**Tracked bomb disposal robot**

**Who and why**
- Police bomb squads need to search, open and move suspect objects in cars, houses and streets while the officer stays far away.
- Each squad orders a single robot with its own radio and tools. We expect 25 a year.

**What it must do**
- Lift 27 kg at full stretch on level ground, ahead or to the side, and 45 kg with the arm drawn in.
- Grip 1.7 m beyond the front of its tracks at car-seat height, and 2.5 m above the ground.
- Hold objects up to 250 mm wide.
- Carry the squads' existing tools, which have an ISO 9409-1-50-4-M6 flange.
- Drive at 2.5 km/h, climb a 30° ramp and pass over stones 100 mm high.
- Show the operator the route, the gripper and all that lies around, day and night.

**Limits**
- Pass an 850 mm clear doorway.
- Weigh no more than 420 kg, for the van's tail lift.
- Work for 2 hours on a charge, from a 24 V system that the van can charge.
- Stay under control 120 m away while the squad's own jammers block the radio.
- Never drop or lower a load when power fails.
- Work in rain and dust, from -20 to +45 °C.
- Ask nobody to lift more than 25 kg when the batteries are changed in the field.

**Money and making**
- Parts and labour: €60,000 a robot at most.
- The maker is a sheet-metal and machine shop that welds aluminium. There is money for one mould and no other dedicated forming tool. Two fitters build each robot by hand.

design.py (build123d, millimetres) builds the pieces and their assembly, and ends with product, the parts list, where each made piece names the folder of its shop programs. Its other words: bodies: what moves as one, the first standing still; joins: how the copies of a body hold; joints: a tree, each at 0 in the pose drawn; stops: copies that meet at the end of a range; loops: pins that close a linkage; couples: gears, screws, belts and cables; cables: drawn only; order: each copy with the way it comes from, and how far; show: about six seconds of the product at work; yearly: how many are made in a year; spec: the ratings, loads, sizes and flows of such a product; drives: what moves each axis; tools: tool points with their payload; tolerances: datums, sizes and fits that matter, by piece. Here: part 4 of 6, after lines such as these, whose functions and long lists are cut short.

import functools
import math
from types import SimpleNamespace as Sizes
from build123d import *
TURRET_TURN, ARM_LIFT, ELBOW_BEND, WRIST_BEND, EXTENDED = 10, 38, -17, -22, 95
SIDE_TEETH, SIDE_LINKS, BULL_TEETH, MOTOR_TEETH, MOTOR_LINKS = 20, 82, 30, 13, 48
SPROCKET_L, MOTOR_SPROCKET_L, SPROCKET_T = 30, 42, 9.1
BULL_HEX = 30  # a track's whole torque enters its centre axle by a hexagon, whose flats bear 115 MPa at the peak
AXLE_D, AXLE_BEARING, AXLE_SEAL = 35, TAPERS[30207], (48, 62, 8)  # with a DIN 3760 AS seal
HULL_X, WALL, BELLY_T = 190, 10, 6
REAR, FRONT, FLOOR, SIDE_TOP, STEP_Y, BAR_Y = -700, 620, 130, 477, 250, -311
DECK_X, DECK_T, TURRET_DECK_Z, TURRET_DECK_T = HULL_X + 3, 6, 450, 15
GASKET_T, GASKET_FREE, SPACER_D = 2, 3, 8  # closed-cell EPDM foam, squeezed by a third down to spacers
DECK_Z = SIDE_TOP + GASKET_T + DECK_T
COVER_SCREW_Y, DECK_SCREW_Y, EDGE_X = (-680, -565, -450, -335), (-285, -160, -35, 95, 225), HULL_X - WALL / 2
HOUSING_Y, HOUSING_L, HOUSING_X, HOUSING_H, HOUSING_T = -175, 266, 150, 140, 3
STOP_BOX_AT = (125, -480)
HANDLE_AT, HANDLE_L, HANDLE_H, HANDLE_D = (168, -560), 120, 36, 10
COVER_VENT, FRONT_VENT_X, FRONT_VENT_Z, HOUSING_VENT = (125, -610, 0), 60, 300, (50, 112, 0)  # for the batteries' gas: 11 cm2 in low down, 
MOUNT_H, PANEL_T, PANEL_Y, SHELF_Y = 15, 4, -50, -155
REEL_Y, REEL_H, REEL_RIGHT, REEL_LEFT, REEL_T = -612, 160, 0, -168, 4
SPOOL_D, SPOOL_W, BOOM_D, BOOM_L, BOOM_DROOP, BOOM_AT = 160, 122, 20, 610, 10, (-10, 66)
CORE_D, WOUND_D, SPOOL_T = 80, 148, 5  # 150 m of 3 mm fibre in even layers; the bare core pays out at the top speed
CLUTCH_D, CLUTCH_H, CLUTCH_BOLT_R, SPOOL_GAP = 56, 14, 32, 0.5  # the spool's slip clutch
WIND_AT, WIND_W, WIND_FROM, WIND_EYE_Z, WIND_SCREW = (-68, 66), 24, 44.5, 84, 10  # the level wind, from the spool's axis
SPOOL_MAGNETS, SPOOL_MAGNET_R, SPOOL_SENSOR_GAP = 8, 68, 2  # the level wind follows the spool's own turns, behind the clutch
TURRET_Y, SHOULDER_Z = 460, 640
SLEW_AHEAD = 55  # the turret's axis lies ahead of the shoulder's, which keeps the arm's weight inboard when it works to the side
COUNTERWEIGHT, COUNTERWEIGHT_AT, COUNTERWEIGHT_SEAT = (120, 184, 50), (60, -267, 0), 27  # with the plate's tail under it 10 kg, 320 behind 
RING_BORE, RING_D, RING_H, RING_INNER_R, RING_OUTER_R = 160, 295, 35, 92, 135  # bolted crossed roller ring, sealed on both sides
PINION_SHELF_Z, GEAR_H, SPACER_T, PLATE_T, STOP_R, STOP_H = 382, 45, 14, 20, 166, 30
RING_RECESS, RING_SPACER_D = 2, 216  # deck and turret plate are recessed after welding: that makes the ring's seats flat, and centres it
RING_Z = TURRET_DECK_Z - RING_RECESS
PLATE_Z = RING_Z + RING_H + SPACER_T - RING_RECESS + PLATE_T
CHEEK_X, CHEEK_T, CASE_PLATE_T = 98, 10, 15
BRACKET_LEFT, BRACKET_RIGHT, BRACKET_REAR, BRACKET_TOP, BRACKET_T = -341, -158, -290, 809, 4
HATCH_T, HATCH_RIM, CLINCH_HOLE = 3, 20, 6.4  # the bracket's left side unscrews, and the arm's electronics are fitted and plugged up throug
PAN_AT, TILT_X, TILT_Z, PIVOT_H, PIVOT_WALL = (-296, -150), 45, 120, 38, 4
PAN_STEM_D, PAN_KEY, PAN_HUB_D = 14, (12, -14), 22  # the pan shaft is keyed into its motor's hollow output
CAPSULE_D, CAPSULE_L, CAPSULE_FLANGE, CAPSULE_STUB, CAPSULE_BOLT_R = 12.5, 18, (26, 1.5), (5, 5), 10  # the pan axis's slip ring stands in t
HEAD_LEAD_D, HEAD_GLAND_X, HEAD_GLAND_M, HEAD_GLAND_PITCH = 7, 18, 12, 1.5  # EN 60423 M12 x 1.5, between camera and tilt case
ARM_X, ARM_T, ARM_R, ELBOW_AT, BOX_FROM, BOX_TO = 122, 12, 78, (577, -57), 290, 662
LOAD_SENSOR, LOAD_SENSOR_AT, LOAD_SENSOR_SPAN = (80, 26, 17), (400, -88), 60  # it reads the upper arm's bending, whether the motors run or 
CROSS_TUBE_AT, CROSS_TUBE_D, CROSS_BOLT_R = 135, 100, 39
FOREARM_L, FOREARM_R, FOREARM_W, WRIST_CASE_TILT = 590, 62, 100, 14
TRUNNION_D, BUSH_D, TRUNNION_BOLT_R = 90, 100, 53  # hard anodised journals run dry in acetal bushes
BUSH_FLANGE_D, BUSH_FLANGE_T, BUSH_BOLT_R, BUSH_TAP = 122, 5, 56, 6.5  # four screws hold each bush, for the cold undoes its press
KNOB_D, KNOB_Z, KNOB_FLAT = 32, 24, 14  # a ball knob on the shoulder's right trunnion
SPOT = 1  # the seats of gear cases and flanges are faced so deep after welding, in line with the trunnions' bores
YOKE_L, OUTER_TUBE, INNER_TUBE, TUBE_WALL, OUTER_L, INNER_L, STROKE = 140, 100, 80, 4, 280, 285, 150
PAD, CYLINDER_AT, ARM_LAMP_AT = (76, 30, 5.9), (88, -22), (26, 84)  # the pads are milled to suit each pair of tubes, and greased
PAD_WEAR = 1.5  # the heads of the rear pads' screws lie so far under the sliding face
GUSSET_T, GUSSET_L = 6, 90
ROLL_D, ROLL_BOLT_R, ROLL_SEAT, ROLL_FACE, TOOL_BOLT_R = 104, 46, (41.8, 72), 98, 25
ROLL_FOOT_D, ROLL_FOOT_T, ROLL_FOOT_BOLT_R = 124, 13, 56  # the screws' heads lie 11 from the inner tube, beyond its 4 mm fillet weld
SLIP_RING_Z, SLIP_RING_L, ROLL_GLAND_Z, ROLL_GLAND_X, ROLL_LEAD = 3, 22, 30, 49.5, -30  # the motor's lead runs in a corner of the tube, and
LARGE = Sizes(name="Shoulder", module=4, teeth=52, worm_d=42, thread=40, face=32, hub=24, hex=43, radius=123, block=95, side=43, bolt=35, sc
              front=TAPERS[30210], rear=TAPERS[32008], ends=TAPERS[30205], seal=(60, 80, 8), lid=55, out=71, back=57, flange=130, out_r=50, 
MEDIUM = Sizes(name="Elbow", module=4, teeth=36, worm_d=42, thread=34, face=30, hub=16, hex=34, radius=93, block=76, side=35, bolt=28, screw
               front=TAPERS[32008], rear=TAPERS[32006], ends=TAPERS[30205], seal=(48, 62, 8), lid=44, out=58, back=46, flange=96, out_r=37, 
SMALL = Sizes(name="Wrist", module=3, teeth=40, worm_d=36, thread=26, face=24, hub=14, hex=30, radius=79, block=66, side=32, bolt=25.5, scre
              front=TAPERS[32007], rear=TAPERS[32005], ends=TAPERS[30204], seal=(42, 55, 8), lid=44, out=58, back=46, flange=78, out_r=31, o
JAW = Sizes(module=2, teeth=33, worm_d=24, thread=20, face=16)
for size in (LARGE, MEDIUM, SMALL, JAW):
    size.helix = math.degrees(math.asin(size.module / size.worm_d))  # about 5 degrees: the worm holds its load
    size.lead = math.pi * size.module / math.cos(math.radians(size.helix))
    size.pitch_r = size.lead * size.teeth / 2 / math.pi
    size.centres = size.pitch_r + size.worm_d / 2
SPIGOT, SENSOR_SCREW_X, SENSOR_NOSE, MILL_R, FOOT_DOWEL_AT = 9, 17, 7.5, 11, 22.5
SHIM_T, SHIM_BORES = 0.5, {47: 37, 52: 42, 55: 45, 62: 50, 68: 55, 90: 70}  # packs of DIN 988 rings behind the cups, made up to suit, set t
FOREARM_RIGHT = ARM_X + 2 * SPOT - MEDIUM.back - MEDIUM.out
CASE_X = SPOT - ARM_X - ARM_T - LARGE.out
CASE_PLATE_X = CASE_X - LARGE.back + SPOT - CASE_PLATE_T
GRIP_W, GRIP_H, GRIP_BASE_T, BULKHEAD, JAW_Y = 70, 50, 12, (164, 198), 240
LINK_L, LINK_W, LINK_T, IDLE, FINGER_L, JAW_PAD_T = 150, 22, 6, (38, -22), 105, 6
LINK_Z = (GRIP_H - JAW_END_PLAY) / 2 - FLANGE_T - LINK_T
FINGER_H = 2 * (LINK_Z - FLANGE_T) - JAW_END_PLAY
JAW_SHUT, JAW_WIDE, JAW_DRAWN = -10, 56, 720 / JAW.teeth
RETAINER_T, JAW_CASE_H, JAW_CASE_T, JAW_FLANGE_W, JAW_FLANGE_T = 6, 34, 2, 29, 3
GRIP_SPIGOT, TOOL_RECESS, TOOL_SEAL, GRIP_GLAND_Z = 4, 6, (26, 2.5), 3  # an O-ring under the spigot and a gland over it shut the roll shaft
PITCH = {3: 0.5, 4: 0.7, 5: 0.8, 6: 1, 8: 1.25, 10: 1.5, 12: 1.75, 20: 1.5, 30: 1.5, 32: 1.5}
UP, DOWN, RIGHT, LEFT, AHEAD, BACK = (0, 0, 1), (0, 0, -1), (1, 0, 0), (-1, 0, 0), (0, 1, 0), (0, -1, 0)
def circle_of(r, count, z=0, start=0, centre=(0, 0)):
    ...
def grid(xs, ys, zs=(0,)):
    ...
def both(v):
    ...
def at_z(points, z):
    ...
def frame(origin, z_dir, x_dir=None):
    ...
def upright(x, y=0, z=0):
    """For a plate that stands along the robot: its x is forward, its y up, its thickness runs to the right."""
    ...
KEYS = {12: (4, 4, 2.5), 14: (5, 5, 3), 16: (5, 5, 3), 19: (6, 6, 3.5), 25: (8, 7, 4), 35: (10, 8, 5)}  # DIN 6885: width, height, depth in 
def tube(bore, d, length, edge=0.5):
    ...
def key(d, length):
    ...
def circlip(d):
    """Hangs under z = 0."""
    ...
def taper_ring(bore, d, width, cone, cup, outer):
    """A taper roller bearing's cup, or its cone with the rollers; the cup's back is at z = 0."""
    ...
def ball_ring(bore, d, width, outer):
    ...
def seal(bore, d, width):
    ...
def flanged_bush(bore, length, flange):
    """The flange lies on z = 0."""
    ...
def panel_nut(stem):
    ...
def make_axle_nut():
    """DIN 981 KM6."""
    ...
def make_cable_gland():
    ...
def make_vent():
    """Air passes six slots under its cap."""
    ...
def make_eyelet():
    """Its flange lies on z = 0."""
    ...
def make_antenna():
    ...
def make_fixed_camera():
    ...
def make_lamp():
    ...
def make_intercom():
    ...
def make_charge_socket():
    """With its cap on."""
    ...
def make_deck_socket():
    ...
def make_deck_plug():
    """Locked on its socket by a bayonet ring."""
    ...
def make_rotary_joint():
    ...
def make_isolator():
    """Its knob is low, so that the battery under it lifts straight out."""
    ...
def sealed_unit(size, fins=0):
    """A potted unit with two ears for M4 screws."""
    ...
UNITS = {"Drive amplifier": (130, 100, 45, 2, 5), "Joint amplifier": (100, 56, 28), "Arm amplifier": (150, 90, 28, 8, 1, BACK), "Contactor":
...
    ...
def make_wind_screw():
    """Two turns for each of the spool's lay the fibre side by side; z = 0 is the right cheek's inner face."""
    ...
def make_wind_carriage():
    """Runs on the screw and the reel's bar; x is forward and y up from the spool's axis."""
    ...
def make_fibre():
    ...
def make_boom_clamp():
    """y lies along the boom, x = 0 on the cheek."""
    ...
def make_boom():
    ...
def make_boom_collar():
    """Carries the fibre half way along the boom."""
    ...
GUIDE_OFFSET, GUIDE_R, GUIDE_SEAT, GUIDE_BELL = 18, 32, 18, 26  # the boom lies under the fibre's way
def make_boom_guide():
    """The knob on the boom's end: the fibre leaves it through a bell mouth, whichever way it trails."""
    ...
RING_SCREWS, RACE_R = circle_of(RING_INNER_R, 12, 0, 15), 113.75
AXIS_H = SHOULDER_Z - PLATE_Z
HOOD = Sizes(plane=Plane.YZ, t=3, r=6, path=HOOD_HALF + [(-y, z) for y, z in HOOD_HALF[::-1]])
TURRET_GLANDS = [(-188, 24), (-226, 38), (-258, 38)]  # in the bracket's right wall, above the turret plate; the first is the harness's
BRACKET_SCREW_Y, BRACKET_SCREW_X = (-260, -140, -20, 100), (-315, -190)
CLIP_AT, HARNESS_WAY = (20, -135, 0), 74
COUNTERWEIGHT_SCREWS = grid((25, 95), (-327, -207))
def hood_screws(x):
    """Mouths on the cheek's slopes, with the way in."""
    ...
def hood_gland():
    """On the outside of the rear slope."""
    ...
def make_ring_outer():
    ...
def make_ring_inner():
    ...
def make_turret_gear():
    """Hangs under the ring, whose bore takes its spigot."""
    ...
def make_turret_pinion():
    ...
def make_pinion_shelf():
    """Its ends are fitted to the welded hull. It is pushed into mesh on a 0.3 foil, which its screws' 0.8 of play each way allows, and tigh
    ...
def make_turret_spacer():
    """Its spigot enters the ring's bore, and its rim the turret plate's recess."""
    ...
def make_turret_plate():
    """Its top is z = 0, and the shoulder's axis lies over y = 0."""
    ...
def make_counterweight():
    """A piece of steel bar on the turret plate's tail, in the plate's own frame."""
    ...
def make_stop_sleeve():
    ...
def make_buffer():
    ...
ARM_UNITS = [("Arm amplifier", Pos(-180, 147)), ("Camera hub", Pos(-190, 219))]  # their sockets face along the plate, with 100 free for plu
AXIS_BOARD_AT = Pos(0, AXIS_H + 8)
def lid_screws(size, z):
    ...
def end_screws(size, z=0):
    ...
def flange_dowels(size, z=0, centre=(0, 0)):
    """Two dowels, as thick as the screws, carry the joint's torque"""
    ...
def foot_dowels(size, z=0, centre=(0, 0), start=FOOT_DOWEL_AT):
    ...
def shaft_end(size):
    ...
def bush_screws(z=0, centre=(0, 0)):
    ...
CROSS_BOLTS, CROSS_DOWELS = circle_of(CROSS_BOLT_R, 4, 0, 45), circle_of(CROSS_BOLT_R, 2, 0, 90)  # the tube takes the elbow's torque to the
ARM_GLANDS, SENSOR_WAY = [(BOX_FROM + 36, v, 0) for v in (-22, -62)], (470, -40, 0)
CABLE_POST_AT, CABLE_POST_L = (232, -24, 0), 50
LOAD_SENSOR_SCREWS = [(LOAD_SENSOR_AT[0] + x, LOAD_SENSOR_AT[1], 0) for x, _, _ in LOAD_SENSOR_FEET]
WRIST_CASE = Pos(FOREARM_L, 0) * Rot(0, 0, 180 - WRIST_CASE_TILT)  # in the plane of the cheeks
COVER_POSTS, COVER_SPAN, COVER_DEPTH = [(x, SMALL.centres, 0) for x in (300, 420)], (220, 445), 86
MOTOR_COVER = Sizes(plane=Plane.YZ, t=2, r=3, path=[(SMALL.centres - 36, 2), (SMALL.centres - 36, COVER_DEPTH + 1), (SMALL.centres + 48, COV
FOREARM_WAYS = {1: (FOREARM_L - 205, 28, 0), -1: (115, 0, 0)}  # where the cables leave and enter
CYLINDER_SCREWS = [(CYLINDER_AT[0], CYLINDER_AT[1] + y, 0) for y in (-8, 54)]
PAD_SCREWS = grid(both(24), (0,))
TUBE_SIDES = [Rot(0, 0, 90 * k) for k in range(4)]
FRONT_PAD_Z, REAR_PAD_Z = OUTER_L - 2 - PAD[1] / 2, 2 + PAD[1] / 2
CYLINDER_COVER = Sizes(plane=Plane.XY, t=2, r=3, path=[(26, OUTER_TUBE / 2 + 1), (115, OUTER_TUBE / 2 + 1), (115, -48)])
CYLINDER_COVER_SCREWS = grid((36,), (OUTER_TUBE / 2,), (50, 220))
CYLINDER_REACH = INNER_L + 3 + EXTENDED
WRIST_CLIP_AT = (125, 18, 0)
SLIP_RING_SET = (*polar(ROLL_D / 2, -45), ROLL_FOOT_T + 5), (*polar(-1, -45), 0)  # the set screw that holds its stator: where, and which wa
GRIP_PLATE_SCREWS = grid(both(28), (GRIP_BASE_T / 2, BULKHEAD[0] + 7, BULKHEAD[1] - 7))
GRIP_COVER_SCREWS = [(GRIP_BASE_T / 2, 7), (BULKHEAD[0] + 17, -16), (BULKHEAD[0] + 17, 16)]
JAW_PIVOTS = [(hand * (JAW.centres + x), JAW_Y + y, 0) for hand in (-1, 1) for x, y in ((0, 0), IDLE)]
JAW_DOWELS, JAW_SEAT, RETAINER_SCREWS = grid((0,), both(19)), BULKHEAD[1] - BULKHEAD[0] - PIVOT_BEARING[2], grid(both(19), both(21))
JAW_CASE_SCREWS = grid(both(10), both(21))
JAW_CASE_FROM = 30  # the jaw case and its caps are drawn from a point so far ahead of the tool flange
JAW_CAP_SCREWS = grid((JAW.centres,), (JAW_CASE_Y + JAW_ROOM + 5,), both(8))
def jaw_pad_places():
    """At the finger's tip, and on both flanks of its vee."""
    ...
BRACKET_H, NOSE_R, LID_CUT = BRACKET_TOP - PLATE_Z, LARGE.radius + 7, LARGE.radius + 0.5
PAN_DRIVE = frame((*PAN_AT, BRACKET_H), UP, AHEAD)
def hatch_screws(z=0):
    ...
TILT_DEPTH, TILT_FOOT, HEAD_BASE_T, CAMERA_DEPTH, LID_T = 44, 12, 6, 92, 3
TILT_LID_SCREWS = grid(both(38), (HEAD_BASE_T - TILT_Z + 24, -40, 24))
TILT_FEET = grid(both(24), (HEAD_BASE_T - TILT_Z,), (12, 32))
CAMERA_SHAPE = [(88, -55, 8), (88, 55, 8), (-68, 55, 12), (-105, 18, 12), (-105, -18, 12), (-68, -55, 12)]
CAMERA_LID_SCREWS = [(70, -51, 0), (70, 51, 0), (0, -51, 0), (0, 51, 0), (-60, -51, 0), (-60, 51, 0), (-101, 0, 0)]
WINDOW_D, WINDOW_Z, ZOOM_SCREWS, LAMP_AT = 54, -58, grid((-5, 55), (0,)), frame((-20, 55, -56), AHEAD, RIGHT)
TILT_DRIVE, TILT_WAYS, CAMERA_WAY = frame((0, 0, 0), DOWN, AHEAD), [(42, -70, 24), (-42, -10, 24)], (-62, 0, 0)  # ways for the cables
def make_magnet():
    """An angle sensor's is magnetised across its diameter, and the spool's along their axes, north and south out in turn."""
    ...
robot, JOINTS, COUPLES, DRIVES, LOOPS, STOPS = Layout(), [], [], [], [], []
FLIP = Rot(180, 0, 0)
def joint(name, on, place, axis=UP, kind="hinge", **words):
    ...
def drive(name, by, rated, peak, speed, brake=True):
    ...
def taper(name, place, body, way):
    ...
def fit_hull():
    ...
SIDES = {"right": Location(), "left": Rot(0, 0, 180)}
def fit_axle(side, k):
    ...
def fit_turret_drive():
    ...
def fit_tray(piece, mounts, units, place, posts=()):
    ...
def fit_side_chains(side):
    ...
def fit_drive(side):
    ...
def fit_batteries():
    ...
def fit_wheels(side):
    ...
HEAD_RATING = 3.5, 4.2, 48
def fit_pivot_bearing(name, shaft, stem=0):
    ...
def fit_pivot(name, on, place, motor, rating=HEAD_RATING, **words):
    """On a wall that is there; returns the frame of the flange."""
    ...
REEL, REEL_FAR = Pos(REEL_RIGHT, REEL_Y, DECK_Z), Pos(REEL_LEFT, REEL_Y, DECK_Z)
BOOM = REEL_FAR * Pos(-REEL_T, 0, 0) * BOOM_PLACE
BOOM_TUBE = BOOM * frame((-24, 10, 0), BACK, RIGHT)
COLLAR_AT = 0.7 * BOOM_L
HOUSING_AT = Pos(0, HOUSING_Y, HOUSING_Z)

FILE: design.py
def fit_deck():
    robot.on("hull", Location())
    robot.fit("Deck gasket", Pos(0, 0, SIDE_TOP), UP, 30)
    robot.fit("Gasket spacer", [Pos(p) for p in grid(both(EDGE_X), COVER_SCREW_Y + DECK_SCREW_Y, (SIDE_TOP,))], UP, 10)
    robot.aside()
    robot.join("glue", robot.fit("Main deck", Pos(0, 0, DECK_Z - DECK_T)), robot.fit("Grommet strip", Pos(0, DECK_SLOT_Y, DECK_Z - DECK_T), DOWN, 20))
    robot.bring("main deck", UP, 30)
    robot.aside()
    robot.fit("Battery cover", Pos(0, 0, DECK_Z - DECK_T))
    robot.panel("Vent", at_z([COVER_VENT], DECK_Z), UP, DECK_T, "Large panel nut")
    robot.fit("Cover handle", Pos(*HANDLE_AT, DECK_Z), UP, 20)
    robot.screws("Button", 5, 16, at_z(HANDLE_SCREWS, DECK_Z - DECK_T), UP)
    robot.bring("battery cover", UP, 30)
    robot.screws("Button", 5, 20, grid(both(EDGE_X), COVER_SCREW_Y + DECK_SCREW_Y, (DECK_Z,)))
    fit_tray("Electronics tray", SHELF_MOUNTS, SHELF_UNITS, Pos(0, SHELF_Y, DECK_Z))
    robot.board("Main board", Pos(0, 0, MOUNT_H + PANEL_T) * MAIN_BOARD_AT)
    robot.on("hull", HOUSING_AT)
    robot.fit("Housing gasket", Pos(0, 0, -GASKET_T), UP, 80)
    robot.fit("Gasket spacer", [Pos(p) for p in at_z(HOUSING_SCREWS, -GASKET_T)], UP, 10)
    robot.aside()
    shell, rear = robot.fit("Deck housing"), frame((0, HOUSING_T - HOUSING_L / 2, 0), BACK, RIGHT)
    robot.join("weld", shell, robot.fit("Housing front", frame((0, HOUSING_L / 2, 0), BACK, RIGHT), AHEAD, 20), robot.fit("Housing rear", rear, BACK, 20))  # TIG
    robot.panel("Antenna", ANTENNAS, UP, HOUSING_T)
    for piece, points in (("Isolator", [ISOLATOR_AT]), ("Charge socket", [CHARGE_AT]), ("Release socket", [RELEASE_AT])):
        robot.panel(piece, [(rear * Pos(p)).position for p in at_z(points, HOUSING_T)], BACK, HOUSING_T)
    for kind, points in (("Deck", DECK_SOCKETS), ("Fibre", [FIBRE_SOCKET])):
        for p in at_z(points, HOUSING_T):
            robot.unit(f"{kind} socket", f"{kind} plug", rear * Pos(p), "hull", BACK, 60)
        robot.fit("Panel nut", [rear * Pos(p) * FLIP for p in points], AHEAD, 35)
    robot.panel("Vent", [(rear * Pos(0, 0, HOUSING_T) * Pos(HOUSING_VENT)).position], BACK, HOUSING_T, "Large panel nut")
    robot.bring("deck housing", UP, 150)
    robot.screws("Button", 5, 10, at_z(HOUSING_MIDDLES, HOUSING_T))
    robot.fit("Wide washer", [Pos(p) for p in at_z(HOUSING_CORNERS, HOUSING_T)], UP, 10)
    robot.screws("Hexagon", 5, 12, at_z(HOUSING_CORNERS, HOUSING_T + WIDE_WASHER[2]))
    robot.on("hull", Location())
    robot.unit("Stop box", "Stop button", Pos(*STOP_BOX_AT, DECK_Z), "hull", UP, 40)
    robot.screws("Cap", 5, 10, at_z(STOP_BOX_SCREWS, DECK_Z + 4))
    robot.on("hull", Pos(*DECK_RING_AT, DECK_Z))
    robot.fit("Deck ring", Location(), UP, 20)
    robot.screws("Button", 5, 10, at_z(DECK_RING_SCREWS, 2))


def fit_spool():
    flange = fit_pivot("reel", "hull", REEL * REEL_DRIVE, "Reel motor", (1.2, 1.4, 1380))
    robot.on("spool", flange * Pos(0, 0, SPOOL_GAP))
    robot.aside()
    robot.join("glue", robot.fit("Spool"), *robot.fit("Spool magnet", [Pos(p) for p in circle_of(SPOOL_MAGNET_R, SPOOL_MAGNETS)], DOWN, 10))
    clutch = robot.unit("Clutch ring", "Clutch hub", Location(), "reel", UP, SPOOL_W)
    robot.screws("Countersunk", 4, 12, CLUTCH_BOLTS, UP)
    robot.bring("spool", UP, 60)
    robot.screws("Cap", 5, 20, at_z(PIVOT_BOLTS, CLUTCH_H), body="reel")
    robot.fit("Fibre", Pos(0, 0, SPOOL_T), "wound")
    joint("spool", "reel", robot.frame, holds_by=clutch)  # the clutch slips at 14 to 24 N on the fibre: the motor overruns it when winding in, and a snag draws fibre off


def fit_reel():
    travel, pitch = (WIND_TO - WIND_FROM) / 2, PITCH[WIND_SCREW]
    robot.on("hull", REEL)
    robot.fit("Right reel cheek", Location(), UP, 30)
    robot.screws("Button", 5, 10, grid((-22,), REEL_FEET, (REEL_T,)))
    fit_spool()
    robot.on("hull", REEL * SPOOL_SENSOR)
    robot.fit("Spool sensor", Location(), UP, 60)
    robot.screws("Cap", 4, 8, at_z(SPOOL_SENSOR_SCREWS, 4))
    robot.on("hull", REEL * WIND_DRIVE)
    joint("wind screw", "hull", robot.frame, range=[-360 * travel / pitch, 360 * travel / pitch])
    joint("level wind", "hull", robot.frame, kind="slide", range=[-travel, travel])
    drive("wind screw", robot.unit("Wind motor", "Wind motor shaft", Pos(0, 0, -REEL_T), "wind screw", DOWN, 18), 0.3, 0.4, 2820, brake=False)
    robot.screws("Countersunk", 4, 10, SMALL_MOTOR_HOLES)
    robot.on("hull", REEL_FAR)
    robot.aside()
    cheek = robot.fit("Left reel cheek")
    robot.panel("Rotary joint", [(-REEL_T, 0, REEL_H)], LEFT, REEL_T)
    bush = robot.fit("Wind bush", frame(WIND_DRIVE.position, RIGHT), RIGHT, 20)
    robot.join("press", cheek, bush)
    robot.fit("Reel bar", frame((0, *REEL_BAR_AT), RIGHT), RIGHT, 20)
    robot.fit("Reel bridge", Pos(REEL_W / 2, BRIDGE_AT[0], BRIDGE_AT[1] - WALL / 2), RIGHT, 20)
    robot.screws("Countersunk", 5, 12, [(-REEL_T, y, z) for _, y, z in REEL_TIES], RIGHT)
    robot.aside()
    robot.on("level wind", REEL * upright(-WIND_DRAWN, 0, REEL_H))
    carriage = robot.fit("Wind carriage")
    for x, way in zip(WIND_EYE, (LEFT, RIGHT)):
        robot.join("press", carriage, robot.fit("Eyelet", frame((x, WIND_EYE_Z, 0), way), way, 15))
    robot.on("wind screw", REEL * WIND_DRIVE)
    lead_screw = robot.fit("Wind screw", Location(), DOWN, REEL_W)
    robot.bring("level wind", DOWN, REEL_W)
    robot.on("hull", BOOM)
    robot.fit("Boom clamp", Location(), LEFT, 30)
    robot.screws("Countersunk", 5, 12, [(REEL_T, y, z) for _, y, z in BOOM_SCREWS], LEFT)
    robot.on("hull", REEL_FAR)
    robot.bring("left reel cheek", [(-10, 0, 0), (0, -12, 22), (-180, 0, 0)])
    robot.screws("Button", 5, 10, grid((22,), REEL_FEET, (REEL_T,)))
    robot.screws("Button", 5, 12, [(REEL_W + REEL_T, y, z) for _, y, z in REEL_TIES], LEFT)
    robot.on("wind screw", REEL * WIND_DRIVE)
    robot.screws("Set", 4, 6, [(9, 0, WIND_SET_Z)], LEFT)
    COUPLES.append({"follows": "level wind", "drive": "wind screw", "ratio": -pitch / 360, "between": [carriage, lead_screw]})
    STOPS.extend({"joint": "level wind", "at": end, "between": [carriage, other]} for end, other in ((-travel, lead_screw), (travel, bush)))
    robot.on("hull", BOOM_TUBE)
    robot.fit("Boom", Location(), UP, 70)
    robot.screws("Set", 6, 12, [(0, BOOM_D / 2 + 12, 32)], BACK)
    collar = robot.fit("Boom collar", Pos(0, 0, COLLAR_AT) * Rot(0, 0, 180), UP, BOOM_L - COLLAR_AT + 10)
    for z, way in ((COLLAR_AT, DOWN), (COLLAR_AT + 12, UP)):
        robot.join("glue", collar, robot.fit("Eyelet", frame((0, 21, z), way), way, 15))
    robot.screws("Set", 5, 8, [(0, -BOOM_D / 2 - 8, COLLAR_AT + 6)], AHEAD)
    robot.fit("Boom guide", Pos(0, GUIDE_OFFSET, BOOM_L), UP, 30)
    robot.screws("Set", 5, 16, [(BOOM_D / 2 + 16, 0, BOOM_L - 8)], LEFT)


SLEW = Pos(0, TURRET_Y, PLATE_Z) * Rot(0, 0, TURRET_TURN)
TURRET = SLEW * Pos(0, -SLEW_AHEAD)

ARM = TURRET * Pos(0, 0, AXIS_H) * Rot(ARM_LIFT, 0, 0)
FOREARM = ARM * Pos(0, *ELBOW_AT) * Rot(ELBOW_BEND, 0, 0)
WRIST = FOREARM * Pos(0, FOREARM_L, 0) * Rot(WRIST_BEND, 0, 0)
TELESCOPE = WRIST * frame((0, YOKE_L + ARM_T, 0), AHEAD, LEFT)
ROLL = TELESCOPE * Pos(0, 0, CYLINDER_REACH + ARM_T)
TOOL = ROLL * Pos(0, 0, ROLL_FACE)
GRIPPER = TOOL * frame((0, 0, 0), AHEAD, LEFT)
SHOULDER_CASE = TURRET * frame((CASE_X, 0, AXIS_H), RIGHT, UP)
ELBOW_CASE = ARM * frame((ARM_X + SPOT - MEDIUM.back, *ELBOW_AT), LEFT, BACK)
PITCH_CASE = FOREARM * upright(FOREARM_RIGHT - SPOT + SMALL.back) * WRIST_CASE
TURRET_CLIP, WRIST_CLIP = TURRET * Pos(CLIP_AT), WRIST * upright(ARM_X + ARM_T) * Pos(WRIST_CLIP_AT)
ARM_CLIP = ARM * upright(ARM_X + ARM_T + CABLE_POST_L) * Pos(CABLE_POST_AT)


def fit_clip(body, place):
    robot.on(body, place)
    robot.fit("Cable clip", Location(), UP, 30)
    robot.screws("Button", 6, 12, [(0, 0, 2)])


def fit_bush(cheek, body, place):
    robot.on(body, place)
    robot.join("press", cheek, robot.fit("Trunnion bush", Location(), UP, 20))
    robot.screws("Button", 4, 10, bush_screws(BUSH_FLANGE_T))


def fit_turret():
    robot.on("hull", Location())
    for p in at_z(BUFFERS, TURRET_DECK_Z):
        robot.join("press", robot.fit("Stop sleeve", Pos(p), UP, 30), robot.fit("Buffer", Pos(p), UP, 35))
    robot.screws("Cap", 10, 45, at_z(BUFFERS, TURRET_DECK_Z + STOP_H))
    robot.on("hull", Pos(0, TURRET_Y, RING_Z))
    joint("turret", "hull", robot.frame, range=[-90 - TURRET_TURN, 90 - TURRET_TURN])
    robot.aside()
    robot.unit("Ring outer", "Ring inner", Location(), "turret", turn=TURRET_TURN)
    robot.on("turret", robot.frame * Rot(0, 0, TURRET_TURN))
    robot.fit("Turret gear", Location(), DOWN, 20)
    robot.screws("Cap", 10, 60, at_z(RING_SCREWS, -GEAR_H), UP)
    robot.bring("slewing ring", UP, 80)
    robot.on("hull", Pos(0, TURRET_Y, RING_Z))
    robot.screws("Cap", 10, 40, circle_of(RING_OUTER_R, 12, RING_H - 10.8, 15))
    robot.on("turret", SLEW)
    robot.fit("Turret spacer", Pos(0, 0, RING_RECESS - PLATE_T - SPACER_T), UP, 30)
    robot.on("turret", TURRET)
    robot.aside()
    plate = robot.fit("Turret plate")
    cheeks = robot.fit("Turret cheek", upright(CHEEK_X), UP, 30), robot.fit("Left turret cheek", upright(-CHEEK_X - CHEEK_T), UP, 30)
    uprights = [robot.fit(piece, place, UP, 30) for piece, place in (("Case plate", upright(CASE_PLATE_X)), ("Bracket sill", upright(BRACKET_RIGHT)), ("Harness collar", Pos(0, SLEW_AHEAD)))]
    robot.join("weld", plate, *cheeks, *uprights)  # MIG fillets
    fit_bush(cheeks[0], "turret", TURRET * upright(CHEEK_X + CHEEK_T, 0, AXIS_H))
    robot.on("turret", SLEW)
    robot.fit("Stop sleeve", Pos(0, STOP_R, -PLATE_T - STOP_H), DOWN, 20)
    robot.screws("Cap", 10, 45, [(0, STOP_R, -PLATE_T - STOP_H)], UP)
    robot.bring("turret", UP, 60)
    robot.screws("Cap", 10, 45, RING_SCREWS)
    robot.on("turret", TURRET)
    robot.aside()
    robot.fit("Turret hood")
    robot.panel("Harness gland", [hood_gland().position], Plane(hood_gland()).z_dir, HOOD.t, "Large panel nut")
    robot.bring("turret hood", UP, 200)
    for x in both(CHEEK_X + CHEEK_T / 2):
        for points, way in hood_screws(x):
            robot.screws("Button", 4, 10, [Vector(p) - Vector(way) * HOOD.t for p in points], way)
    robot.fit("Counterweight", Location(), UP, 60)
    robot.screws("Cap", 10, 45, at_z(COUNTERWEIGHT_SCREWS, COUNTERWEIGHT_SEAT))
    fit_clip("turret", TURRET_CLIP)


def output_turn(place, link):
    """How far a link lies turned about its gear case's axis."""
    case, along = Plane(place), Plane(link).y_dir
    return math.degrees(math.atan2(along.dot(case.y_dir), along.dot(case.x_dir)))


def fit_gear_case(size, name, on, place, link, hand, limits, rating):
    """hand is 1 where the output flange faces right."""
    kind, spinner, swing = size.name, f"{name} worm", output_turn(place, link)
    robot.on(on, place)
    joint(name, on, place, (0, 0, hand), range=limits)
    case = robot.fit(f"{kind} case")
    robot.fit(f"Shim {size.rear[1]}", Pos(0, 0, -size.hub - size.rear[2] - SHIM_T), UP, 90)
    robot.aside()
    lid = robot.fit(f"{kind} lid")
    robot.join("press", lid, robot.fit(f"Seal {size.seal[0]}", Pos(0, 0, size.lid - size.seal[2]), UP, 20))
    shaft = robot.fit(f"{kind} shaft", Rot(0, 0, swing), UP, 110, name)
    robot.fit(f"Shim {size.front[1]}", Pos(0, 0, size.hub + size.front[2]), DOWN, 110)
    taper(f"{kind} front bearing", Pos(0, 0, size.hub + size.front[2]) * FLIP, name, DOWN)
    wheel = robot.fit(f"{kind} wheel", Rot(0, 0, swing), DOWN, 90, name)
    robot.join("glue", shaft, wheel)  # retaining compound fills the hexagon's play
    taper(f"{kind} rear bearing", Pos(0, 0, -size.hub - size.rear[2]), name, DOWN)
    robot.join("snap", shaft, robot.fit(f"Circlip {size.rear[0]}", Pos(0, 0, -size.hub - size.rear[2]), DOWN, 15, name))
    holder = robot.fit("Magnet holder", Pos(0, 0, shaft_end(size)), DOWN, 15, name)
    robot.join("glue", holder, shaft, robot.fit("Magnet", Pos(0, 0, shaft_end(size)), DOWN, 10, name))
    robot.bring(f"{name} output", UP, 110)
    robot.screws("Cap", size.screw, 20 if size is MEDIUM else 25, lid_screws(size, size.lid))
    robot.on(on, place * frame((0, size.centres, 0), RIGHT, AHEAD))
    joint(spinner, on, robot.frame)
    turn = ((swing - 90) * size.teeth + 180) % 360  # meshes the groove with the wheel
    spin = Rot(0, 0, turn)
    worm_copy = robot.fit(f"{kind} worm", spin, UP, 2 * size.block, spinner, lead=size.lead, at=list(robot.frame.position))
    taper(f"{kind} worm bearing", Pos(0, 0, SPIGOT - size.block), spinner, DOWN)
    taper(f"{kind} worm bearing", Pos(0, 0, size.block - SPIGOT) * FLIP, spinner, UP)
    robot.fit(f"Shim {size.ends[1]}", Pos(0, 0, SPIGOT - size.block - SHIM_T), DOWN, 20)
    robot.fit(f"{kind} cap", Pos(0, 0, -size.block) * FLIP, DOWN, 20)
    robot.screws("Button", size.screw, 16, end_screws(size, -size.block - 6), UP)
    robot.fit("Key {0}x{1}x25".format(*KEYS[size.stub]), spin * Pos(0, 0, size.block + 16), tuple(Plane(spin).x_dir), 20, spinner)
    drive(name, robot.unit(f"{kind} motor", f"{kind} motor output", Pos(0, 0, size.block), spinner, UP, 60, turn), *rating)
    robot.screws("Cap", size.screw, *((70, end_screws(size, size.block + 55)) if size is LARGE else (20, end_screws(size, size.block + 10))))
    COUPLES.append({"follows": spinner, "drive": name, "ratio": hand * size.teeth, "between": [worm_copy, wheel]})
    return case, shaft


def fasten_flange(size, body, place, link, shaft, t, length):
    robot.on(body, place * Rot(0, 0, output_turn(place, link)))
    if size is not SMALL:
        robot.join("press", shaft, robot.fit("Pull dowel 16x20", Pos(0, 0, size.out - 10), UP, 25))
    robot.screws("Cap", size.out_screw, length, circle_of(size.out_r, 6, size.out + t - SPOT))
    robot.dowels(shaft, size.out_screw, flange_dowels(size, size.out), UP)


def fasten_case(size, body, place, case, t, length):
    robot.on(body, place)
    robot.screws("Cap", size.foot_screw, length, circle_of(size.foot_r, 8, SPOT - size.back - t), UP)
    robot.dowels(case, size.out_screw, foot_dowels(size, -size.back), DOWN)
    robot.fit("Angle sensor", Pos(0, 0, -size.back) * FLIP, DOWN, 30)
    robot.screws("Cap", 4, 10, grid(both(SENSOR_SCREW_X), (0,), (-size.back - 4,)), UP)


def fit_trunnion(piece, body, place):
    robot.on(body, place)
    robot.fit(piece, Location(), UP, 80)
    robot.screws("Cap", 6, 20, circle_of(TRUNNION_BOLT_R, 6, 8))


def fit_upper_arm():
    robot.aside()
    robot.on("shoulder", ARM)
    box = robot.fit("Arm box")
    right_plate = robot.fit("Right arm plate", upright(ARM_X), RIGHT, 30)
    robot.join("weld", box, right_plate, robot.fit("Left arm plate", upright(-ARM_X - ARM_T), LEFT, 30))  # TIG
    for x, way in ((ARM_X + ARM_T, RIGHT), (ARM_X, LEFT)):
        robot.grommet(right_plate, (x, *SENSOR_WAY[:2]), way)
    robot.fit("Load sensor", frame((ARM_X, *LOAD_SENSOR_AT), LEFT, AHEAD), DOWN, 80)
    robot.screws("Button", 6, 20, [(ARM_X + ARM_T, y, z) for y, z, _ in LOAD_SENSOR_SCREWS], LEFT)
    cross = robot.fit("Cross tube", upright(0, CROSS_TUBE_AT), UP, 150)
    for hand in (-1, 1):
        robot.screws("Button", 8, 25, [(hand * (ARM_X + ARM_T), CROSS_TUBE_AT + y, z) for y, z, _ in CROSS_BOLTS], (-hand, 0, 0))
        robot.dowels(cross, 10, [(hand * ARM_X, CROSS_TUBE_AT + y, z) for y, z, _ in CROSS_DOWELS], (hand, 0, 0))
    robot.panel("Cable gland", [(ARM_X + ARM_T, y, z) for y, z, _ in ARM_GLANDS], RIGHT)
    robot.aside()
    case, shaft = fit_gear_case(LARGE, "shoulder", "turret", SHOULDER_CASE, ARM, 1, [-8 - ARM_LIFT, 172 - ARM_LIFT], (1350, 2000, 5.7))
    robot.on("shoulder", ARM)
    robot.bring("shoulder drive", LEFT, 40)
    fasten_flange(LARGE, "shoulder", SHOULDER_CASE, ARM, shaft, ARM_T, 25)
    robot.on("turret", TURRET)
    robot.bring("upper arm", [(1.5 * SPOT, 0, 0), (0, 0, 350)])
    fasten_case(LARGE, "turret", SHOULDER_CASE, case, CASE_PLATE_T, 30)
    fit_trunnion("Shoulder trunnion", "shoulder", ARM * upright(ARM_X + ARM_T))
    robot.fit("Ball knob", Pos(0, 0, KNOB_Z), UP, 30)
    robot.on("shoulder", ARM_CLIP)
    robot.fit("Cable post", Pos(0, 0, -CABLE_POST_L), UP, 20)
    fit_clip("shoulder", ARM_CLIP)


def fit_forearm():
    left = FOREARM_RIGHT - FOREARM_W
    robot.aside()
    robot.on("elbow", FOREARM)
    right_cheek = robot.fit("Right forearm cheek", upright(FOREARM_RIGHT - WALL))
    skins = [robot.fit("Forearm skin", Pos(left + FOREARM_W / 2, y, 0) * Rot(turn, 0, 0), LEFT, 100) for y, turn in ((0, 0), (FOREARM_L, 180))]
    left_cheek = robot.fit("Left forearm cheek", upright(left), LEFT, 30)
    for cheek in (right_cheek, left_cheek):  # TIG
        robot.join("weld", cheek, *skins)
    for cheek, x, hand in ((right_cheek, FOREARM_RIGHT, 1), (left_cheek, left, -1)):
        robot.grommet(cheek, (x, *FOREARM_WAYS[hand][:2]), (hand, 0, 0), "Large grommet")
    robot.aside()
    elbow_case, shaft = fit_gear_case(MEDIUM, "elbow", "shoulder", ELBOW_CASE, FOREARM, -1, [-150 - ELBOW_BEND, 30 - ELBOW_BEND], (850, 1200, 6))
    robot.on("elbow", FOREARM)
    robot.bring("elbow drive", RIGHT, 40)
    fasten_flange(MEDIUM, "elbow", ELBOW_CASE, FOREARM, shaft, WALL, 20)
    robot.aside()
    wrist_case, shaft = fit_gear_case(SMALL, "wrist pitch", "elbow", PITCH_CASE, WRIST, 1, [-90 - WRIST_BEND, 90 - WRIST_BEND], (550, 700, 6.7))
    robot.on("elbow", FOREARM)
    robot.bring("wrist drive", RIGHT, 40)
    fasten_case(SMALL, "elbow", PITCH_CASE, wrist_case, WALL, 25)
    for y in (0, FOREARM_L):
        fit_bush(left_cheek, "elbow", FOREARM * frame((left, y, 0), LEFT, AHEAD))
    robot.on("elbow", PITCH_CASE * Pos(0, 0, SPOT - SMALL.back))
    robot.fit("Cover post", [Pos(p) for p in COVER_POSTS], UP, 20)
    robot.fit("Wrist motor cover", Location(), UP, 100)
    robot.screws("Cap", 6, 100, at_z(COVER_POSTS, COVER_DEPTH + MOTOR_COVER.t))
    robot.on("shoulder", ARM)
    robot.bring("forearm", [(-1.5 * SPOT, 0, 0), (0, 420, 0)])
    fasten_case(MEDIUM, "shoulder", ELBOW_CASE, elbow_case, ARM_T, 25)
    fit_trunnion("Arm trunnion", "shoulder", ARM * frame((-ARM_X - ARM_T, *ELBOW_AT), LEFT, AHEAD))
    return shaft


def fit_wrist(shaft):
    robot.aside()
    robot.on("wrist pitch", TELESCOPE)
    bridge = robot.fit("Yoke bridge")
    outer = robot.fit("Outer tube", Location(), UP, 30)
    robot.join("weld", bridge, outer)  # TIG
    for gusset in robot.fit("Yoke gusset", [frame((-OUTER_TUBE / 2, y - GUSSET_T / 2, 0), AHEAD, LEFT) for y in both(OUTER_TUBE / 2 - 8)], LEFT, 80):
        robot.join("weld", gusset, bridge, outer)
    robot.on("wrist pitch", WRIST)
    robot.join("weld", bridge, robot.fit("Right yoke plate", upright(ARM_X), RIGHT, 30), robot.fit("Left yoke plate", upright(-ARM_X - ARM_T), LEFT, 30))
    joint("extension", "wrist pitch", TELESCOPE, kind="slide", range=[-EXTENDED, STROKE - EXTENDED])
    robot.bring("wrist", [(1.5 * SPOT, 0, 0), (0, 250, 0)])
    fasten_flange(SMALL, "wrist pitch", PITCH_CASE, WRIST, shaft, ARM_T, 20)
    fit_trunnion("Arm trunnion", "wrist pitch", WRIST * frame((-ARM_X - ARM_T, 0, 0), LEFT, AHEAD))
    fit_clip("wrist pitch", WRIST_CLIP)


def fit_roll():
    motor, rear = GEARMOTORS["Roll"], -ARM_T - INNER_L
    robot.aside()
    robot.on("extension", ROLL)
    joint("wrist roll", "extension", ROLL)
    plate = robot.fit("Roll plate")
    robot.join("weld", plate, robot.fit("Inner tube", Pos(0, 0, rear), DOWN, 30))  # TIG
    robot.join("press", plate, robot.fit("Lead seal", Pos(ROLL_LEAD, ROLL_LEAD, 1 - ARM_T), UP, 20))
    drive("wrist roll", robot.unit("Roll motor", "Roll motor shaft", Pos(0, 0, -ARM_T) * Rot(0, 0, 45), "wrist roll", DOWN, INNER_L + 60, turn=-45), 40, 48, 48)
    robot.screws("Countersunk", motor.screw, 20, circle_of(motor.bolt_r, 4))
    robot.aside()
    shaft = robot.fit("Roll shaft", body="wrist roll")
    robot.aside()
    robot.join("press", robot.fit("Roll ring", Pos(0, 0, ROLL_SEAT[1])), robot.fit("Seal 48", Pos(0, 0, ROLL_SEAT[1]), UP, 20))
    robot.bring("roll seal", DOWN, 90)
    robot.unit("Roll bearing outer", "Roll bearing inner", Pos(0, 0, ROLL_SEAT[0]), "wrist roll", DOWN, 80)
    robot.join("snap", shaft, robot.fit("Circlip 40", Pos(0, 0, ROLL_SEAT[0]), DOWN, 50, "wrist roll"))
    robot.join("glue", shaft, robot.unit("Slip ring stator", "Slip ring rotor", Pos(0, 0, SLIP_RING_Z), "wrist roll", DOWN, 40)[1])  # retaining compound
    robot.fit("Roll housing", Location(), DOWN, 80)
    robot.screws("Cap", 5, 20, circle_of(ROLL_BOLT_R, 4, ROLL_SEAT[1] + 8, 45))
    robot.screws("Set", 5, 16, [SLIP_RING_SET[0]], SLIP_RING_SET[1])
    for piece, hand in (("Cable gland", -1), ("Twin gland", 1)):
        robot.fit(piece, frame((hand * ROLL_GLAND_X, 0, ROLL_GLAND_Z), (hand, 0, 0), AHEAD), (hand, 0, 0), 60)
    robot.bring("roll bearing", UP, 40)
    robot.screws("Cap", 6, 25, circle_of(ROLL_FOOT_BOLT_R, 4, -ARM_T), UP)
    for piece, x in (("Fixed camera", ARM_LAMP_AT[0]), ("Lamp", -ARM_LAMP_AT[0])):
        robot.panel(piece, [(x, ARM_LAMP_AT[1], 0)], UP)
    for side in TUBE_SIDES:
        pad, out = side * frame((0, INNER_TUBE / 2, rear + REAR_PAD_Z), AHEAD, RIGHT), Plane(side).y_dir
        robot.fit("Rear pad", pad, tuple(out), 20)
        robot.screws("Countersunk", 4, 10, [(pad * Pos(p)).position for p in at_z(PAD_SCREWS, PAD[2] - PAD_WEAR)], -out)
    robot.bring("inner tube", UP, INNER_L)
    robot.on("wrist pitch", TELESCOPE)
    for side in TUBE_SIDES:
        pad, out = side * frame((0, OUTER_TUBE / 2 - TUBE_WALL, FRONT_PAD_Z), BACK, RIGHT), Plane(side).y_dir
        robot.aside()
        robot.join("press", robot.fit("Front pad", pad), *robot.fit("Insert", [pad * Pos(p) * FLIP for p in PAD_SCREWS], tuple(out), 10))  # melted in
        robot.bring(f"front pad {len(robot.places['Front pad'])}", [(0, 0, PAD[1] + 4), tuple(out * 20)])
        robot.screws("Button", 4, 8, [(pad * Pos(p)).position for p in at_z(PAD_SCREWS, -TUBE_WALL)], -out)
    drive("extension", robot.unit("Cylinder", "Cylinder rod", Pos(*CYLINDER_AT, 0), "extension", AHEAD, 100), 1500, 1800, 20, brake=False)
    robot.screws("Cap", 6, 25, at_z(CYLINDER_SCREWS, -ARM_T), UP)
    robot.fit("Cylinder cover", Location(), AHEAD, 120)
    robot.screws("Button", 4, 6, [(x, y + CYLINDER_COVER.t, z) for x, y, z in CYLINDER_COVER_SCREWS], BACK)
    robot.screws("Cap", 8, 25, [(*CYLINDER_AT, CYLINDER_REACH + ARM_T)], body="extension")
    return shaft


def fit_jaw(hand, side):
    """The gripper's frame has x to the right, y along the tool and z up."""
    body, finger, idle = "gripper" if hand > 0 else "left jaw", f"{side} finger", f"{side} idle link"
    swing, root = Rot(0, 0, -hand * JAW_DRAWN), Pos(hand * JAW.centres, JAW_Y)
    tip, beside = Pos((root * swing * Pos(0, LINK_L)).position), Pos(hand * IDLE[0], IDLE[1])
    robot.on(finger, GRIPPER)
    joint(body, "wrist roll", GRIPPER * root, (0, 0, -hand), **({"range": [JAW_SHUT - JAW_DRAWN, JAW_WIDE - JAW_DRAWN]} if hand > 0 else {}))
    joint(finger, body, GRIPPER * tip)
    joint(idle, "wrist roll", GRIPPER * beside * root)
    LOOPS.append({"between": [idle, finger], "at": list((GRIPPER * beside * tip).position), "axis": list(Plane(GRIPPER).z_dir)})
    robot.aside()
    hand_turn = tip * Rot(0, 90 - 90 * hand, 0)
    piece = robot.fit("Finger", hand_turn)
    for place in jaw_pad_places():
        robot.join("glue", piece, robot.fit("Jaw pad", hand_turn * place, (-hand, 0, 0), 30))
    for up in (-1, 1):
        robot.join("press", piece, *robot.fit("Bush", [p * frame((0, 0, up * FINGER_H / 2), (0, 0, up)) for p in (tip, beside * tip)], (0, 0, up), 20))
    links = {}
    for name, start, moving in (("Drive link", root, body), ("Idle link", beside * root, idle)):
        links[name] = [robot.fit(name, start * swing * Pos(0, 0, z), way, 20, moving) for z, way in ((-LINK_Z - LINK_T, DOWN), (LINK_Z, UP))]
        robot.join("press", robot.fit("Dowel 10x50", start * swing * Pos(0, LINK_L, -25), UP, 60, moving), *links[name])
        if moving == body:
            wheel = robot.fit("Jaw wheel", root * swing, BACK, 80, body)
            for pin in robot.fit("Dowel 6x45", [root * swing * Pos(p) for p in at_z(JAW_DOWELS, -22.5)], UP, 60, body):
                robot.join("press", pin, wheel, *links[name])
    robot.bring(f"{side} jaw", (hand, 0, 0), 150)
    robot.fit("Jaw cap", Pos(0, JAW_CASE_FROM) * Rot(0, 90 - 90 * hand, 0), (hand, 0, 0), 150, "wrist roll")
    robot.fit("Tapping screw", [frame((hand * (x + 3), y + JAW_CASE_FROM, z), (hand, 0, 0)) for x, y, z in JAW_CAP_SCREWS], (hand, 0, 0), 20, "wrist roll")
    for name, start, moving in (("Drive link", root, body), ("Idle link", beside * root, idle)):
        robot.join("press", robot.fit("Dowel 10x60", start * Pos(0, 0, -30), UP, 70, moving), *links[name])
    return wheel


def fit_gripper(shaft):
    motor, rear, front = GEARMOTORS["Grip"], *BULKHEAD
    robot.on("wrist roll", TOOL)
    robot.join("press", shaft, robot.fit("Dowel 6x10", Pos(TOOL_BOLT_R, 0, -7), UP, 20))
    robot.fit("Tool seal", Pos(0, 0, -(GRIP_SPIGOT + TOOL_RECESS) / 2), UP, 20)
    base = robot.fit("Grip base", Location(), UP, 20)
    robot.fit("Small gland", Pos(0, 0, GRIP_GLAND_Z), UP, 30)
    robot.screws("Cap", 6, 20, circle_of(TOOL_BOLT_R, 4, GRIP_BASE_T, 45))
    robot.aside()
    robot.on("wrist roll", TOOL * Pos(0, 0, rear))
    joint("jaw worm", "wrist roll", robot.frame)
    robot.fit("Grip bulkhead")
    drive("gripper", robot.unit("Grip motor", "Grip motor shaft", Location(), "jaw worm", DOWN, 30), 135, 180, 5.5)  # for both jaws: 450 N each, with the worm only 30% efficient
    robot.screws("Cap", motor.screw, 12, motor_holes(motor, 6))
    robot.aside()
    worm_copy = robot.fit("Jaw worm", Pos(0, 0, JAW_Y - rear), body="jaw worm")
    robot.unit("Pivot bearing outer", "Pivot bearing inner", Pos(0, 0, JAW_SEAT), "jaw worm", DOWN, 40)
    robot.join("snap", worm_copy, robot.fit("Circlip 20", Pos(0, 0, JAW_SEAT), DOWN, 20, "jaw worm"))
    robot.bring("jaw worm", UP, 40)
    robot.fit("Grip retainer", Pos(0, 0, front - rear), UP, 80)
    robot.screws("Cap", 4, 16, at_z(RETAINER_SCREWS, front - rear + RETAINER_T))
    robot.fit("Jaw case", Pos(0, 0, JAW_CASE_FROM - rear) * frame((0, 0, 0), AHEAD, LEFT), UP, 80)
    robot.screws("Button", 3, 8, at_z(JAW_CASE_SCREWS, front - rear + RETAINER_T + JAW_FLANGE_T))
    robot.bring("grip drive", UP, 30)
    robot.on("wrist roll", GRIPPER)
    for up in (-1, 1):
        robot.aside()
        plate = robot.fit("Grip plate", Rot(0, 90 - 90 * up, 0) * Pos(0, 0, GRIP_H / 2))
        robot.join("press", plate, *robot.fit("Bush", [frame((x, y, up * GRIP_H / 2), (0, 0, -up)) for x, y, _ in JAW_PIVOTS], (0, 0, -up), 20))
        robot.bring(f"grip plate {up + 2}", (0, 0, up), 30)
        robot.screws("Button", 5, 12, at_z(GRIP_PLATE_SCREWS, up * (GRIP_H / 2 + LINK_T)), (0, 0, -up))
        robot.dowels(base, 6, [(0, GRIP_BASE_T / 2, up * GRIP_H / 2)], (0, 0, up))
    for hand in (-1, 1):
        robot.fit("Grip cover", upright(hand * (GRIP_W / 2 + 1) - 1, front / 2), (hand, 0, 0), 80)
        robot.screws("Button", 3, 6, [(hand * (GRIP_W / 2 + 2), y, z) for y, z in GRIP_COVER_SCREWS], (-hand, 0, 0))
    right, left = fit_jaw(1, "right"), fit_jaw(-1, "left")
    COUPLES.append({"follows": "jaw worm", "drive": "gripper", "ratio": -JAW.teeth, "between": [worm_copy, right]})
    COUPLES.append({"follows": "left jaw", "drive": "jaw worm", "ratio": -1 / JAW.teeth, "between": [left, worm_copy]})


HEAD = TURRET * Pos(*PAN_AT, BRACKET_H + PIVOT_H)
TILT_CASE = HEAD * upright(TILT_X, 0, TILT_Z)
CAMERA = TILT_CASE * Pos(0, 0, -PIVOT_H)
ARM_PANEL = frame((CASE_PLATE_X, 0, 0), LEFT, BACK)


def fit_pan():
    """All the head's circuits cross a slip ring on the axis, so it turns without end."""
    name, turn = "camera pan", -90  # the shaft's groove points to the right
    robot.on("turret", TURRET * PAN_DRIVE)
    joint(name, "turret", robot.frame)
    drive(name, robot.unit("Pan motor", "Pan motor output", Pos(0, 0, -PIVOT_WALL), name, DOWN, 18, turn), *HEAD_RATING, brake=False)
    robot.screws("Countersunk", 4, 10, SMALL_MOTOR_HOLES)
    robot.aside()
    shaft = robot.fit("Pan shaft", Rot(0, 0, turn), body=name)
    fit_pivot_bearing(name, shaft, -PAN_END)
    robot.fit(f"Key 5x5x{PAN_KEY[0]}", Rot(0, 0, turn) * Pos(0, 0, PAN_KEY[1]), BACK, 20, name)
    robot.bring(f"{name} pivot", UP, 30)
    robot.screws("Cap", 4, 10, at_z(PIVOT_FEET, 6))
    robot.fit("Capsule plate", Pos(0, 0, CAPSULE_Z), DOWN, 20)
    robot.screws("Countersunk", 4, 12, at_z(SMALL_MOTOR_HOLES, CAPSULE_Z), UP)
    stator, rotor = robot.unit("Pan slip ring stator", "Pan slip ring rotor", Pos(0, 0, CAPSULE_Z), name, DOWN, 30)
    robot.join("glue", shaft, rotor)  # neutral silicone round stub and wires takes the rotor along; the stub centres the stator before its screws are tightened
    robot.screws("Button", 3, 6, at_z(CAPSULE_SCREWS, CAPSULE_Z - CAPSULE_FLANGE[1]), UP)

def fit_camera():
    robot.on("turret", TURRET)
    robot.aside()
    wrap = robot.fit("Bracket wrap")
    wall = robot.fit("Left bracket wall", upright(BRACKET_LEFT - BRACKET_T), LEFT, 20)
    robot.join("press", wall, *robot.fit("Clinch nut", [upright(BRACKET_LEFT, y, z) for y, z, _ in hatch_screws()], RIGHT, 10))
    robot.join("weld", wrap, wall, robot.fit("Right bracket wall", upright(BRACKET_RIGHT), RIGHT, 20))  # TIG
    harness, *outlets = [(BRACKET_RIGHT + BRACKET_T, y, z) for y, z in TURRET_GLANDS]
    robot.panel("Harness gland", [harness], RIGHT, BRACKET_T, "Large panel nut")
    robot.panel("Cable gland", outlets, RIGHT, BRACKET_T)
    fit_pan()
    robot.on("turret", TURRET)
    robot.bring("camera bracket", [(0, 0, PLATE_T + 1), (9, 0, 0), (0, 0, 320)])
    robot.screws("Button", 5, 12, grid((BRACKET_LEFT - BRACKET_T,), BRACKET_SCREW_Y, (-PLATE_T / 2,)), RIGHT)
    robot.screws("Button", 5, 12, grid(BRACKET_SCREW_X, (BRACKET_REAR - BRACKET_T,), (-PLATE_T / 2,)), AHEAD)
    robot.units([(name, Pos(-spot.position.X, spot.position.Y)) for name, spot in ARM_UNITS], ARM_PANEL)
    robot.board("Axis board", ARM_PANEL * AXIS_BOARD_AT)
    robot.on("turret", TURRET * upright(BRACKET_LEFT - BRACKET_T - GASKET_T))
    robot.fit("Hatch gasket", Pos(0, 0, GASKET_T - GASKET_FREE), DOWN, 20)
    robot.fit("Gasket spacer", [Pos(p) for p in hatch_screws()], DOWN, 10)
    robot.fit("Bracket hatch", Pos(0, 0, -HATCH_T), DOWN, 20)
    robot.screws("Button", 5, 12, hatch_screws(-HATCH_T), UP)
    robot.aside()
    robot.on("camera pan", HEAD)
    robot.fit("Head base")
    tilt_case = robot.fit("Tilt case", upright(TILT_X, 0, TILT_Z), UP, 20)
    robot.screws("Countersunk", 5, 16, [(TILT_X + z, x, 0) for x, _, z in TILT_FEET], UP)
    robot.bring("tilt case", UP, 20)
    robot.screws("Button", 5, 12, at_z(PIVOT_BOLTS, HEAD_BASE_T))
    robot.fit("Head gland", Pos(HEAD_GLAND_X, 0, HEAD_BASE_T), UP, 30)
    fit_pivot("camera tilt", "camera pan", TILT_CASE * TILT_DRIVE, "Head motor", range=[-90, 90])
    robot.on("camera pan", TILT_CASE)
    for point, way in zip(TILT_WAYS, (RIGHT, LEFT)):
        robot.grommet(tilt_case, point, way)
    robot.fit("Tilt lid", Pos(0, 0, TILT_DEPTH), UP, 20)
    robot.screws("Button", 3, 8, at_z(TILT_LID_SCREWS, TILT_DEPTH + LID_T))
    robot.on("camera tilt", CAMERA)
    case = robot.fit("Camera case", Location(), DOWN, 20)
    robot.screws("Cap", 5, 12, at_z(PIVOT_BOLTS, -6), UP)
    robot.join("glue", case, robot.fit("Window", frame((CAMERA_SHAPE[0][0] - 4, 0, WINDOW_Z), RIGHT), RIGHT, 20))
    robot.grommet(case, CAMERA_WAY, UP)
    robot.units([("Head lamp", Location())], LAMP_AT)
    robot.aside()
    robot.fit("Camera lid", Pos(0, 0, -CAMERA_DEPTH - LID_T))
    robot.fit("Zoom camera", Pos(0, 0, -CAMERA_DEPTH), UP, 20)
    robot.screws("Button", 4, 8, at_z(ZOOM_SCREWS, -CAMERA_DEPTH - LID_T), UP)
    robot.bring("zoom camera", DOWN, 80)
    robot.screws("Button", 3, 8, at_z(CAMERA_LID_SCREWS, -CAMERA_DEPTH - LID_T), UP)


fit_hull()
for side_name in SIDES:
    for number in range(3):
        fit_axle(side_name, number)
fit_turret_drive()
fit_tray("Power panel", PANEL_MOUNTS, PANEL_UNITS, Pos(0, PANEL_Y, FLOOR_TOP), CAN_POSTS)
for side_name in SIDES:
    fit_side_chains(side_name)
for side_name in SIDES:
    fit_drive(side_name)
fit_batteries()
for side_name in SIDES:
    fit_wheels(side_name)
fit_deck()
fit_reel()
fit_turret()
fit_upper_arm()
fit_wrist(fit_forearm())
fit_gripper(fit_roll())
fit_camera()


def copies(piece, shape):
    return [place * shape for place in robot.places[piece]]


if __name__ == "__main__":
    assembly = Compound(children=[
        *copies("Right hull side", make_right_hull_side()),  # Right hull side
        *copies("Belly", make_belly()),  # Belly
        *copies("Cross bar", make_cross_bar()),  # Cross bar
        *copies("Seam bar", make_seam_bar()),  # Seam bar
        *copies("Turret deck", make_turret_deck()),  # Turret deck
        *copies("Left hull side", make_left_hull_side()),  # Left hull side
        *copies("Fixed camera", make_fixed_camera()),  # Fixed camera
        *copies("Panel nut", panel_nut(20)),  # Panel nut
        *copies("Intercom", make_intercom()),  # Intercom
        *copies("Lamp", make_lamp()),  # Lamp
        *copies("Vent", make_vent()),  # Vent
        *copies("Large panel nut", panel_nut(32)),  # Large panel nut
        *copies("Axle housing", make_axle_housing()),  # Axle housing
        *copies("Seal 48", seal(*AXLE_SEAL)),  # Seal 48
        *copies("Axle bearing cup", taper_ring(*AXLE_BEARING, True)),  # Axle bearing cup
        *copies("Axle bearing cone", taper_ring(*AXLE_BEARING, False)),  # Axle bearing cone
        *copies("Axle sleeve", make_axle_sleeve()),  # Axle sleeve
        *copies("Centre axle", make_centre_axle()),  # Centre axle
        *copies("Key 10x8x40", key(AXLE_D, 40)),  # Key 10x8x40
        *copies("Hub", make_hub()),  # Hub
        *copies("Cone ring", make_cone_ring()),  # Cone ring
        *copies("Side sprocket", sprocket(SIDE_TEETH, AXLE_D, 54)),  # Side sprocket
        *copies("Bull sprocket", sprocket(BULL_TEETH, BULL_HEX, 54)),  # Bull sprocket
        *copies("Axle nut", make_axle_nut()),  # Axle nut
        *copies("End axle", make_end_axle()),  # End axle
        *copies("Key 10x8x50", key(AXLE_D, 50)),  # Key 10x8x50
        *copies("Slotted sleeve", make_slotted_sleeve()),  # Slotted sleeve
        *copies("Pinion shelf", make_pinion_shelf()),  # Pinion shelf
        *copies("Turret motor", gearmotor(GEARMOTORS["Turret"])),  # Turret motor
        *copies("Turret motor shaft", gearmotor_shaft(GEARMOTORS["Turret"])),  # Turret motor shaft
        *copies("Turret pinion", make_turret_pinion()),  # Turret pinion
        *copies("Rubber mount", make_rubber_mount()),  # Rubber mount
        *copies("Power panel", make_power_panel()),  # Power panel
        *copies("Fuse block", sealed_unit(UNITS["Fuse block"])),  # Fuse block
        *copies("Contactor", sealed_unit(UNITS["Contactor"])),  # Contactor
        *copies("Drive amplifier", sealed_unit(UNITS["Drive amplifier"], 6)),  # Drive amplifier
        *copies("Joint amplifier", sealed_unit(UNITS["Joint amplifier"], 6)),  # Joint amplifier
        *copies("Lead clip", make_lead_clip()),  # Lead clip
        *copies("Block stud", make_block_stud()),  # Block stud
        *copies("Chain block", make_chain_block()),  # Chain block
        *copies("Slot cover", make_slot_cover()),  # Slot cover
        *copies("Washer M12", make_washer()),  # Washer M12
        *copies("Side chain", chain(SIDE_TEETH, SIDE_TEETH, SIDE_LINKS)),  # Side chain
        *copies("Motor plate", make_motor_plate()),  # Motor plate
        *copies("Drive motor", gearmotor(GEARMOTORS["Drive"])),  # Drive motor
        *copies("Drive motor shaft", gearmotor_shaft(GEARMOTORS["Drive"])),  # Drive motor shaft
        *copies("Motor sprocket", sprocket(MOTOR_TEETH, GEARMOTORS["Drive"].shaft, 47, MOTOR_SPROCKET_L)),  # Motor sprocket
        *copies("Motor post", make_motor_post()),  # Motor post
        *copies("Motor chain", chain(BULL_TEETH, MOTOR_TEETH, MOTOR_LINKS)),  # Motor chain
        *copies("Battery tray", make_battery_tray()),  # Battery tray
        *copies("Battery strip", make_battery_strip()),  # Battery strip
        *copies("Battery post", make_battery_post()),  # Battery post
        *copies("Battery", make_battery()),  # Battery
        *copies("Battery plug", make_battery_plug()),  # Battery plug
        *copies("Battery clamp", make_battery_clamp()),  # Battery clamp
        *copies("Battery pad", make_battery_pad()),  # Battery pad
        *copies("Rim", make_rim()),  # Rim
        *copies("Tyre", make_tyre()),  # Tyre
        *copies("Track cord", make_track_cord()),  # Track cord
        *copies("Track", make_track()),  # Track
        *copies("Deck gasket", make_deck_gasket()),  # Deck gasket
        *copies("Gasket spacer", make_gasket_spacer()),  # Gasket spacer
        *copies("Main deck", make_main_deck()),  # Main deck
        *copies("Grommet strip", make_grommet_strip()),  # Grommet strip
        *copies("Battery cover", make_battery_cover()),  # Battery cover
        *copies("Cover handle", make_cover_handle()),  # Cover handle
        *copies("Electronics tray", make_electronics_tray()),  # Electronics tray
        *copies("Radio", sealed_unit(UNITS["Radio"])),  # Radio
        *copies("Video unit", sealed_unit(UNITS["Video unit"])),  # Video unit
        *copies("Converter", sealed_unit(UNITS["Converter"])),  # Converter
        *copies("Tilt sensor", sealed_unit(UNITS["Tilt sensor"])),  # Tilt sensor
        *copies("Standoff", make_standoff()),  # Standoff
        *copies("Main board", make_main_board()),  # Main board
        *copies("Housing gasket", make_housing_gasket()),  # Housing gasket
        *copies("Deck housing", make_deck_housing()),  # Deck housing
        *copies("Housing front", make_housing_front()),  # Housing front
        *copies("Housing rear", make_housing_rear()),  # Housing rear
        *copies("Wide washer", tube(*WIDE_WASHER, 0)),  # Wide washer
        *copies("Antenna", make_antenna()),  # Antenna
        *copies("Isolator", make_isolator()),  # Isolator
        *copies("Charge socket", make_charge_socket()),  # Charge socket
        *copies("Release socket", make_charge_socket()),  # Release socket
        *copies("Deck socket", make_deck_socket()),  # Deck socket
        *copies("Deck plug", make_deck_plug()),  # Deck plug
        *copies("Fibre socket", make_deck_socket()),  # Fibre socket
        *copies("Fibre plug", make_deck_plug()),  # Fibre plug
        *copies("Cable gland", make_cable_gland()),  # Cable gland
        *copies("Stop box", make_stop_box()),  # Stop box
        *copies("Stop button", make_stop_button()),  # Stop button
        *copies("Deck ring", make_deck_ring()),  # Deck ring
        *copies("Right reel cheek", make_right_reel_cheek()),  # Right reel cheek
        *copies("Reel motor", make_small_motor()),  # Reel motor
        *copies("Reel motor shaft", make_small_motor_shaft()),  # Reel motor shaft
        *copies("Pivot shaft", make_pivot_shaft()),  # Pivot shaft
        *copies("Pivot bearing outer", ball_ring(*PIVOT_BEARING, True)),  # Pivot bearing outer
        *copies("Pivot bearing inner", ball_ring(*PIVOT_BEARING, False)),  # Pivot bearing inner
        *copies("Circlip 20", circlip(20)),  # Circlip 20
        *copies("Pivot housing", make_pivot_housing()),  # Pivot housing
        *copies("Spool", make_spool()),  # Spool
        *copies("Spool magnet", make_magnet()),  # Spool magnet
        *copies("Spool sensor", make_spool_sensor()),  # Spool sensor
        *copies("Clutch ring", make_clutch_ring()),  # Clutch ring
        *copies("Clutch hub", make_clutch_hub()),  # Clutch hub
        *copies("Fibre", make_fibre()),  # Fibre
        *copies("Wind motor", make_small_motor()),  # Wind motor
        *copies("Wind motor shaft", make_small_motor_shaft()),  # Wind motor shaft
        *copies("Left reel cheek", make_left_reel_cheek()),  # Left reel cheek
        *copies("Rotary joint", make_rotary_joint()),  # Rotary joint
        *copies("Wind bush", flanged_bush(8, 5.5, 15)),  # Wind bush
        *copies("Reel bar", make_reel_bar()),  # Reel bar
        *copies("Reel bridge", make_reel_bridge()),  # Reel bridge
        *copies("Wind carriage", make_wind_carriage()),  # Wind carriage
        *copies("Eyelet", make_eyelet()),  # Eyelet
        *copies("Wind screw", make_wind_screw()),  # Wind screw
        *copies("Boom clamp", make_boom_clamp()),  # Boom clamp
        *copies("Boom", make_boom()),  # Boom
        *copies("Boom collar", make_boom_collar()),  # Boom collar
        *copies("Boom guide", make_boom_guide()),  # Boom guide
        *copies("Stop sleeve", make_stop_sleeve()),  # Stop sleeve
        *copies("Buffer", make_buffer()),  # Buffer
        *copies("Ring outer", make_ring_outer()),  # Ring outer
        *copies("Ring inner", make_ring_inner()),  # Ring inner
        *copies("Turret gear", make_turret_gear()),  # Turret gear
        *copies("Turret spacer", make_turret_spacer()),  # Turret spacer
        *copies("Turret plate", make_turret_plate()),  # Turret plate
        *copies("Counterweight", make_counterweight()),  # Counterweight
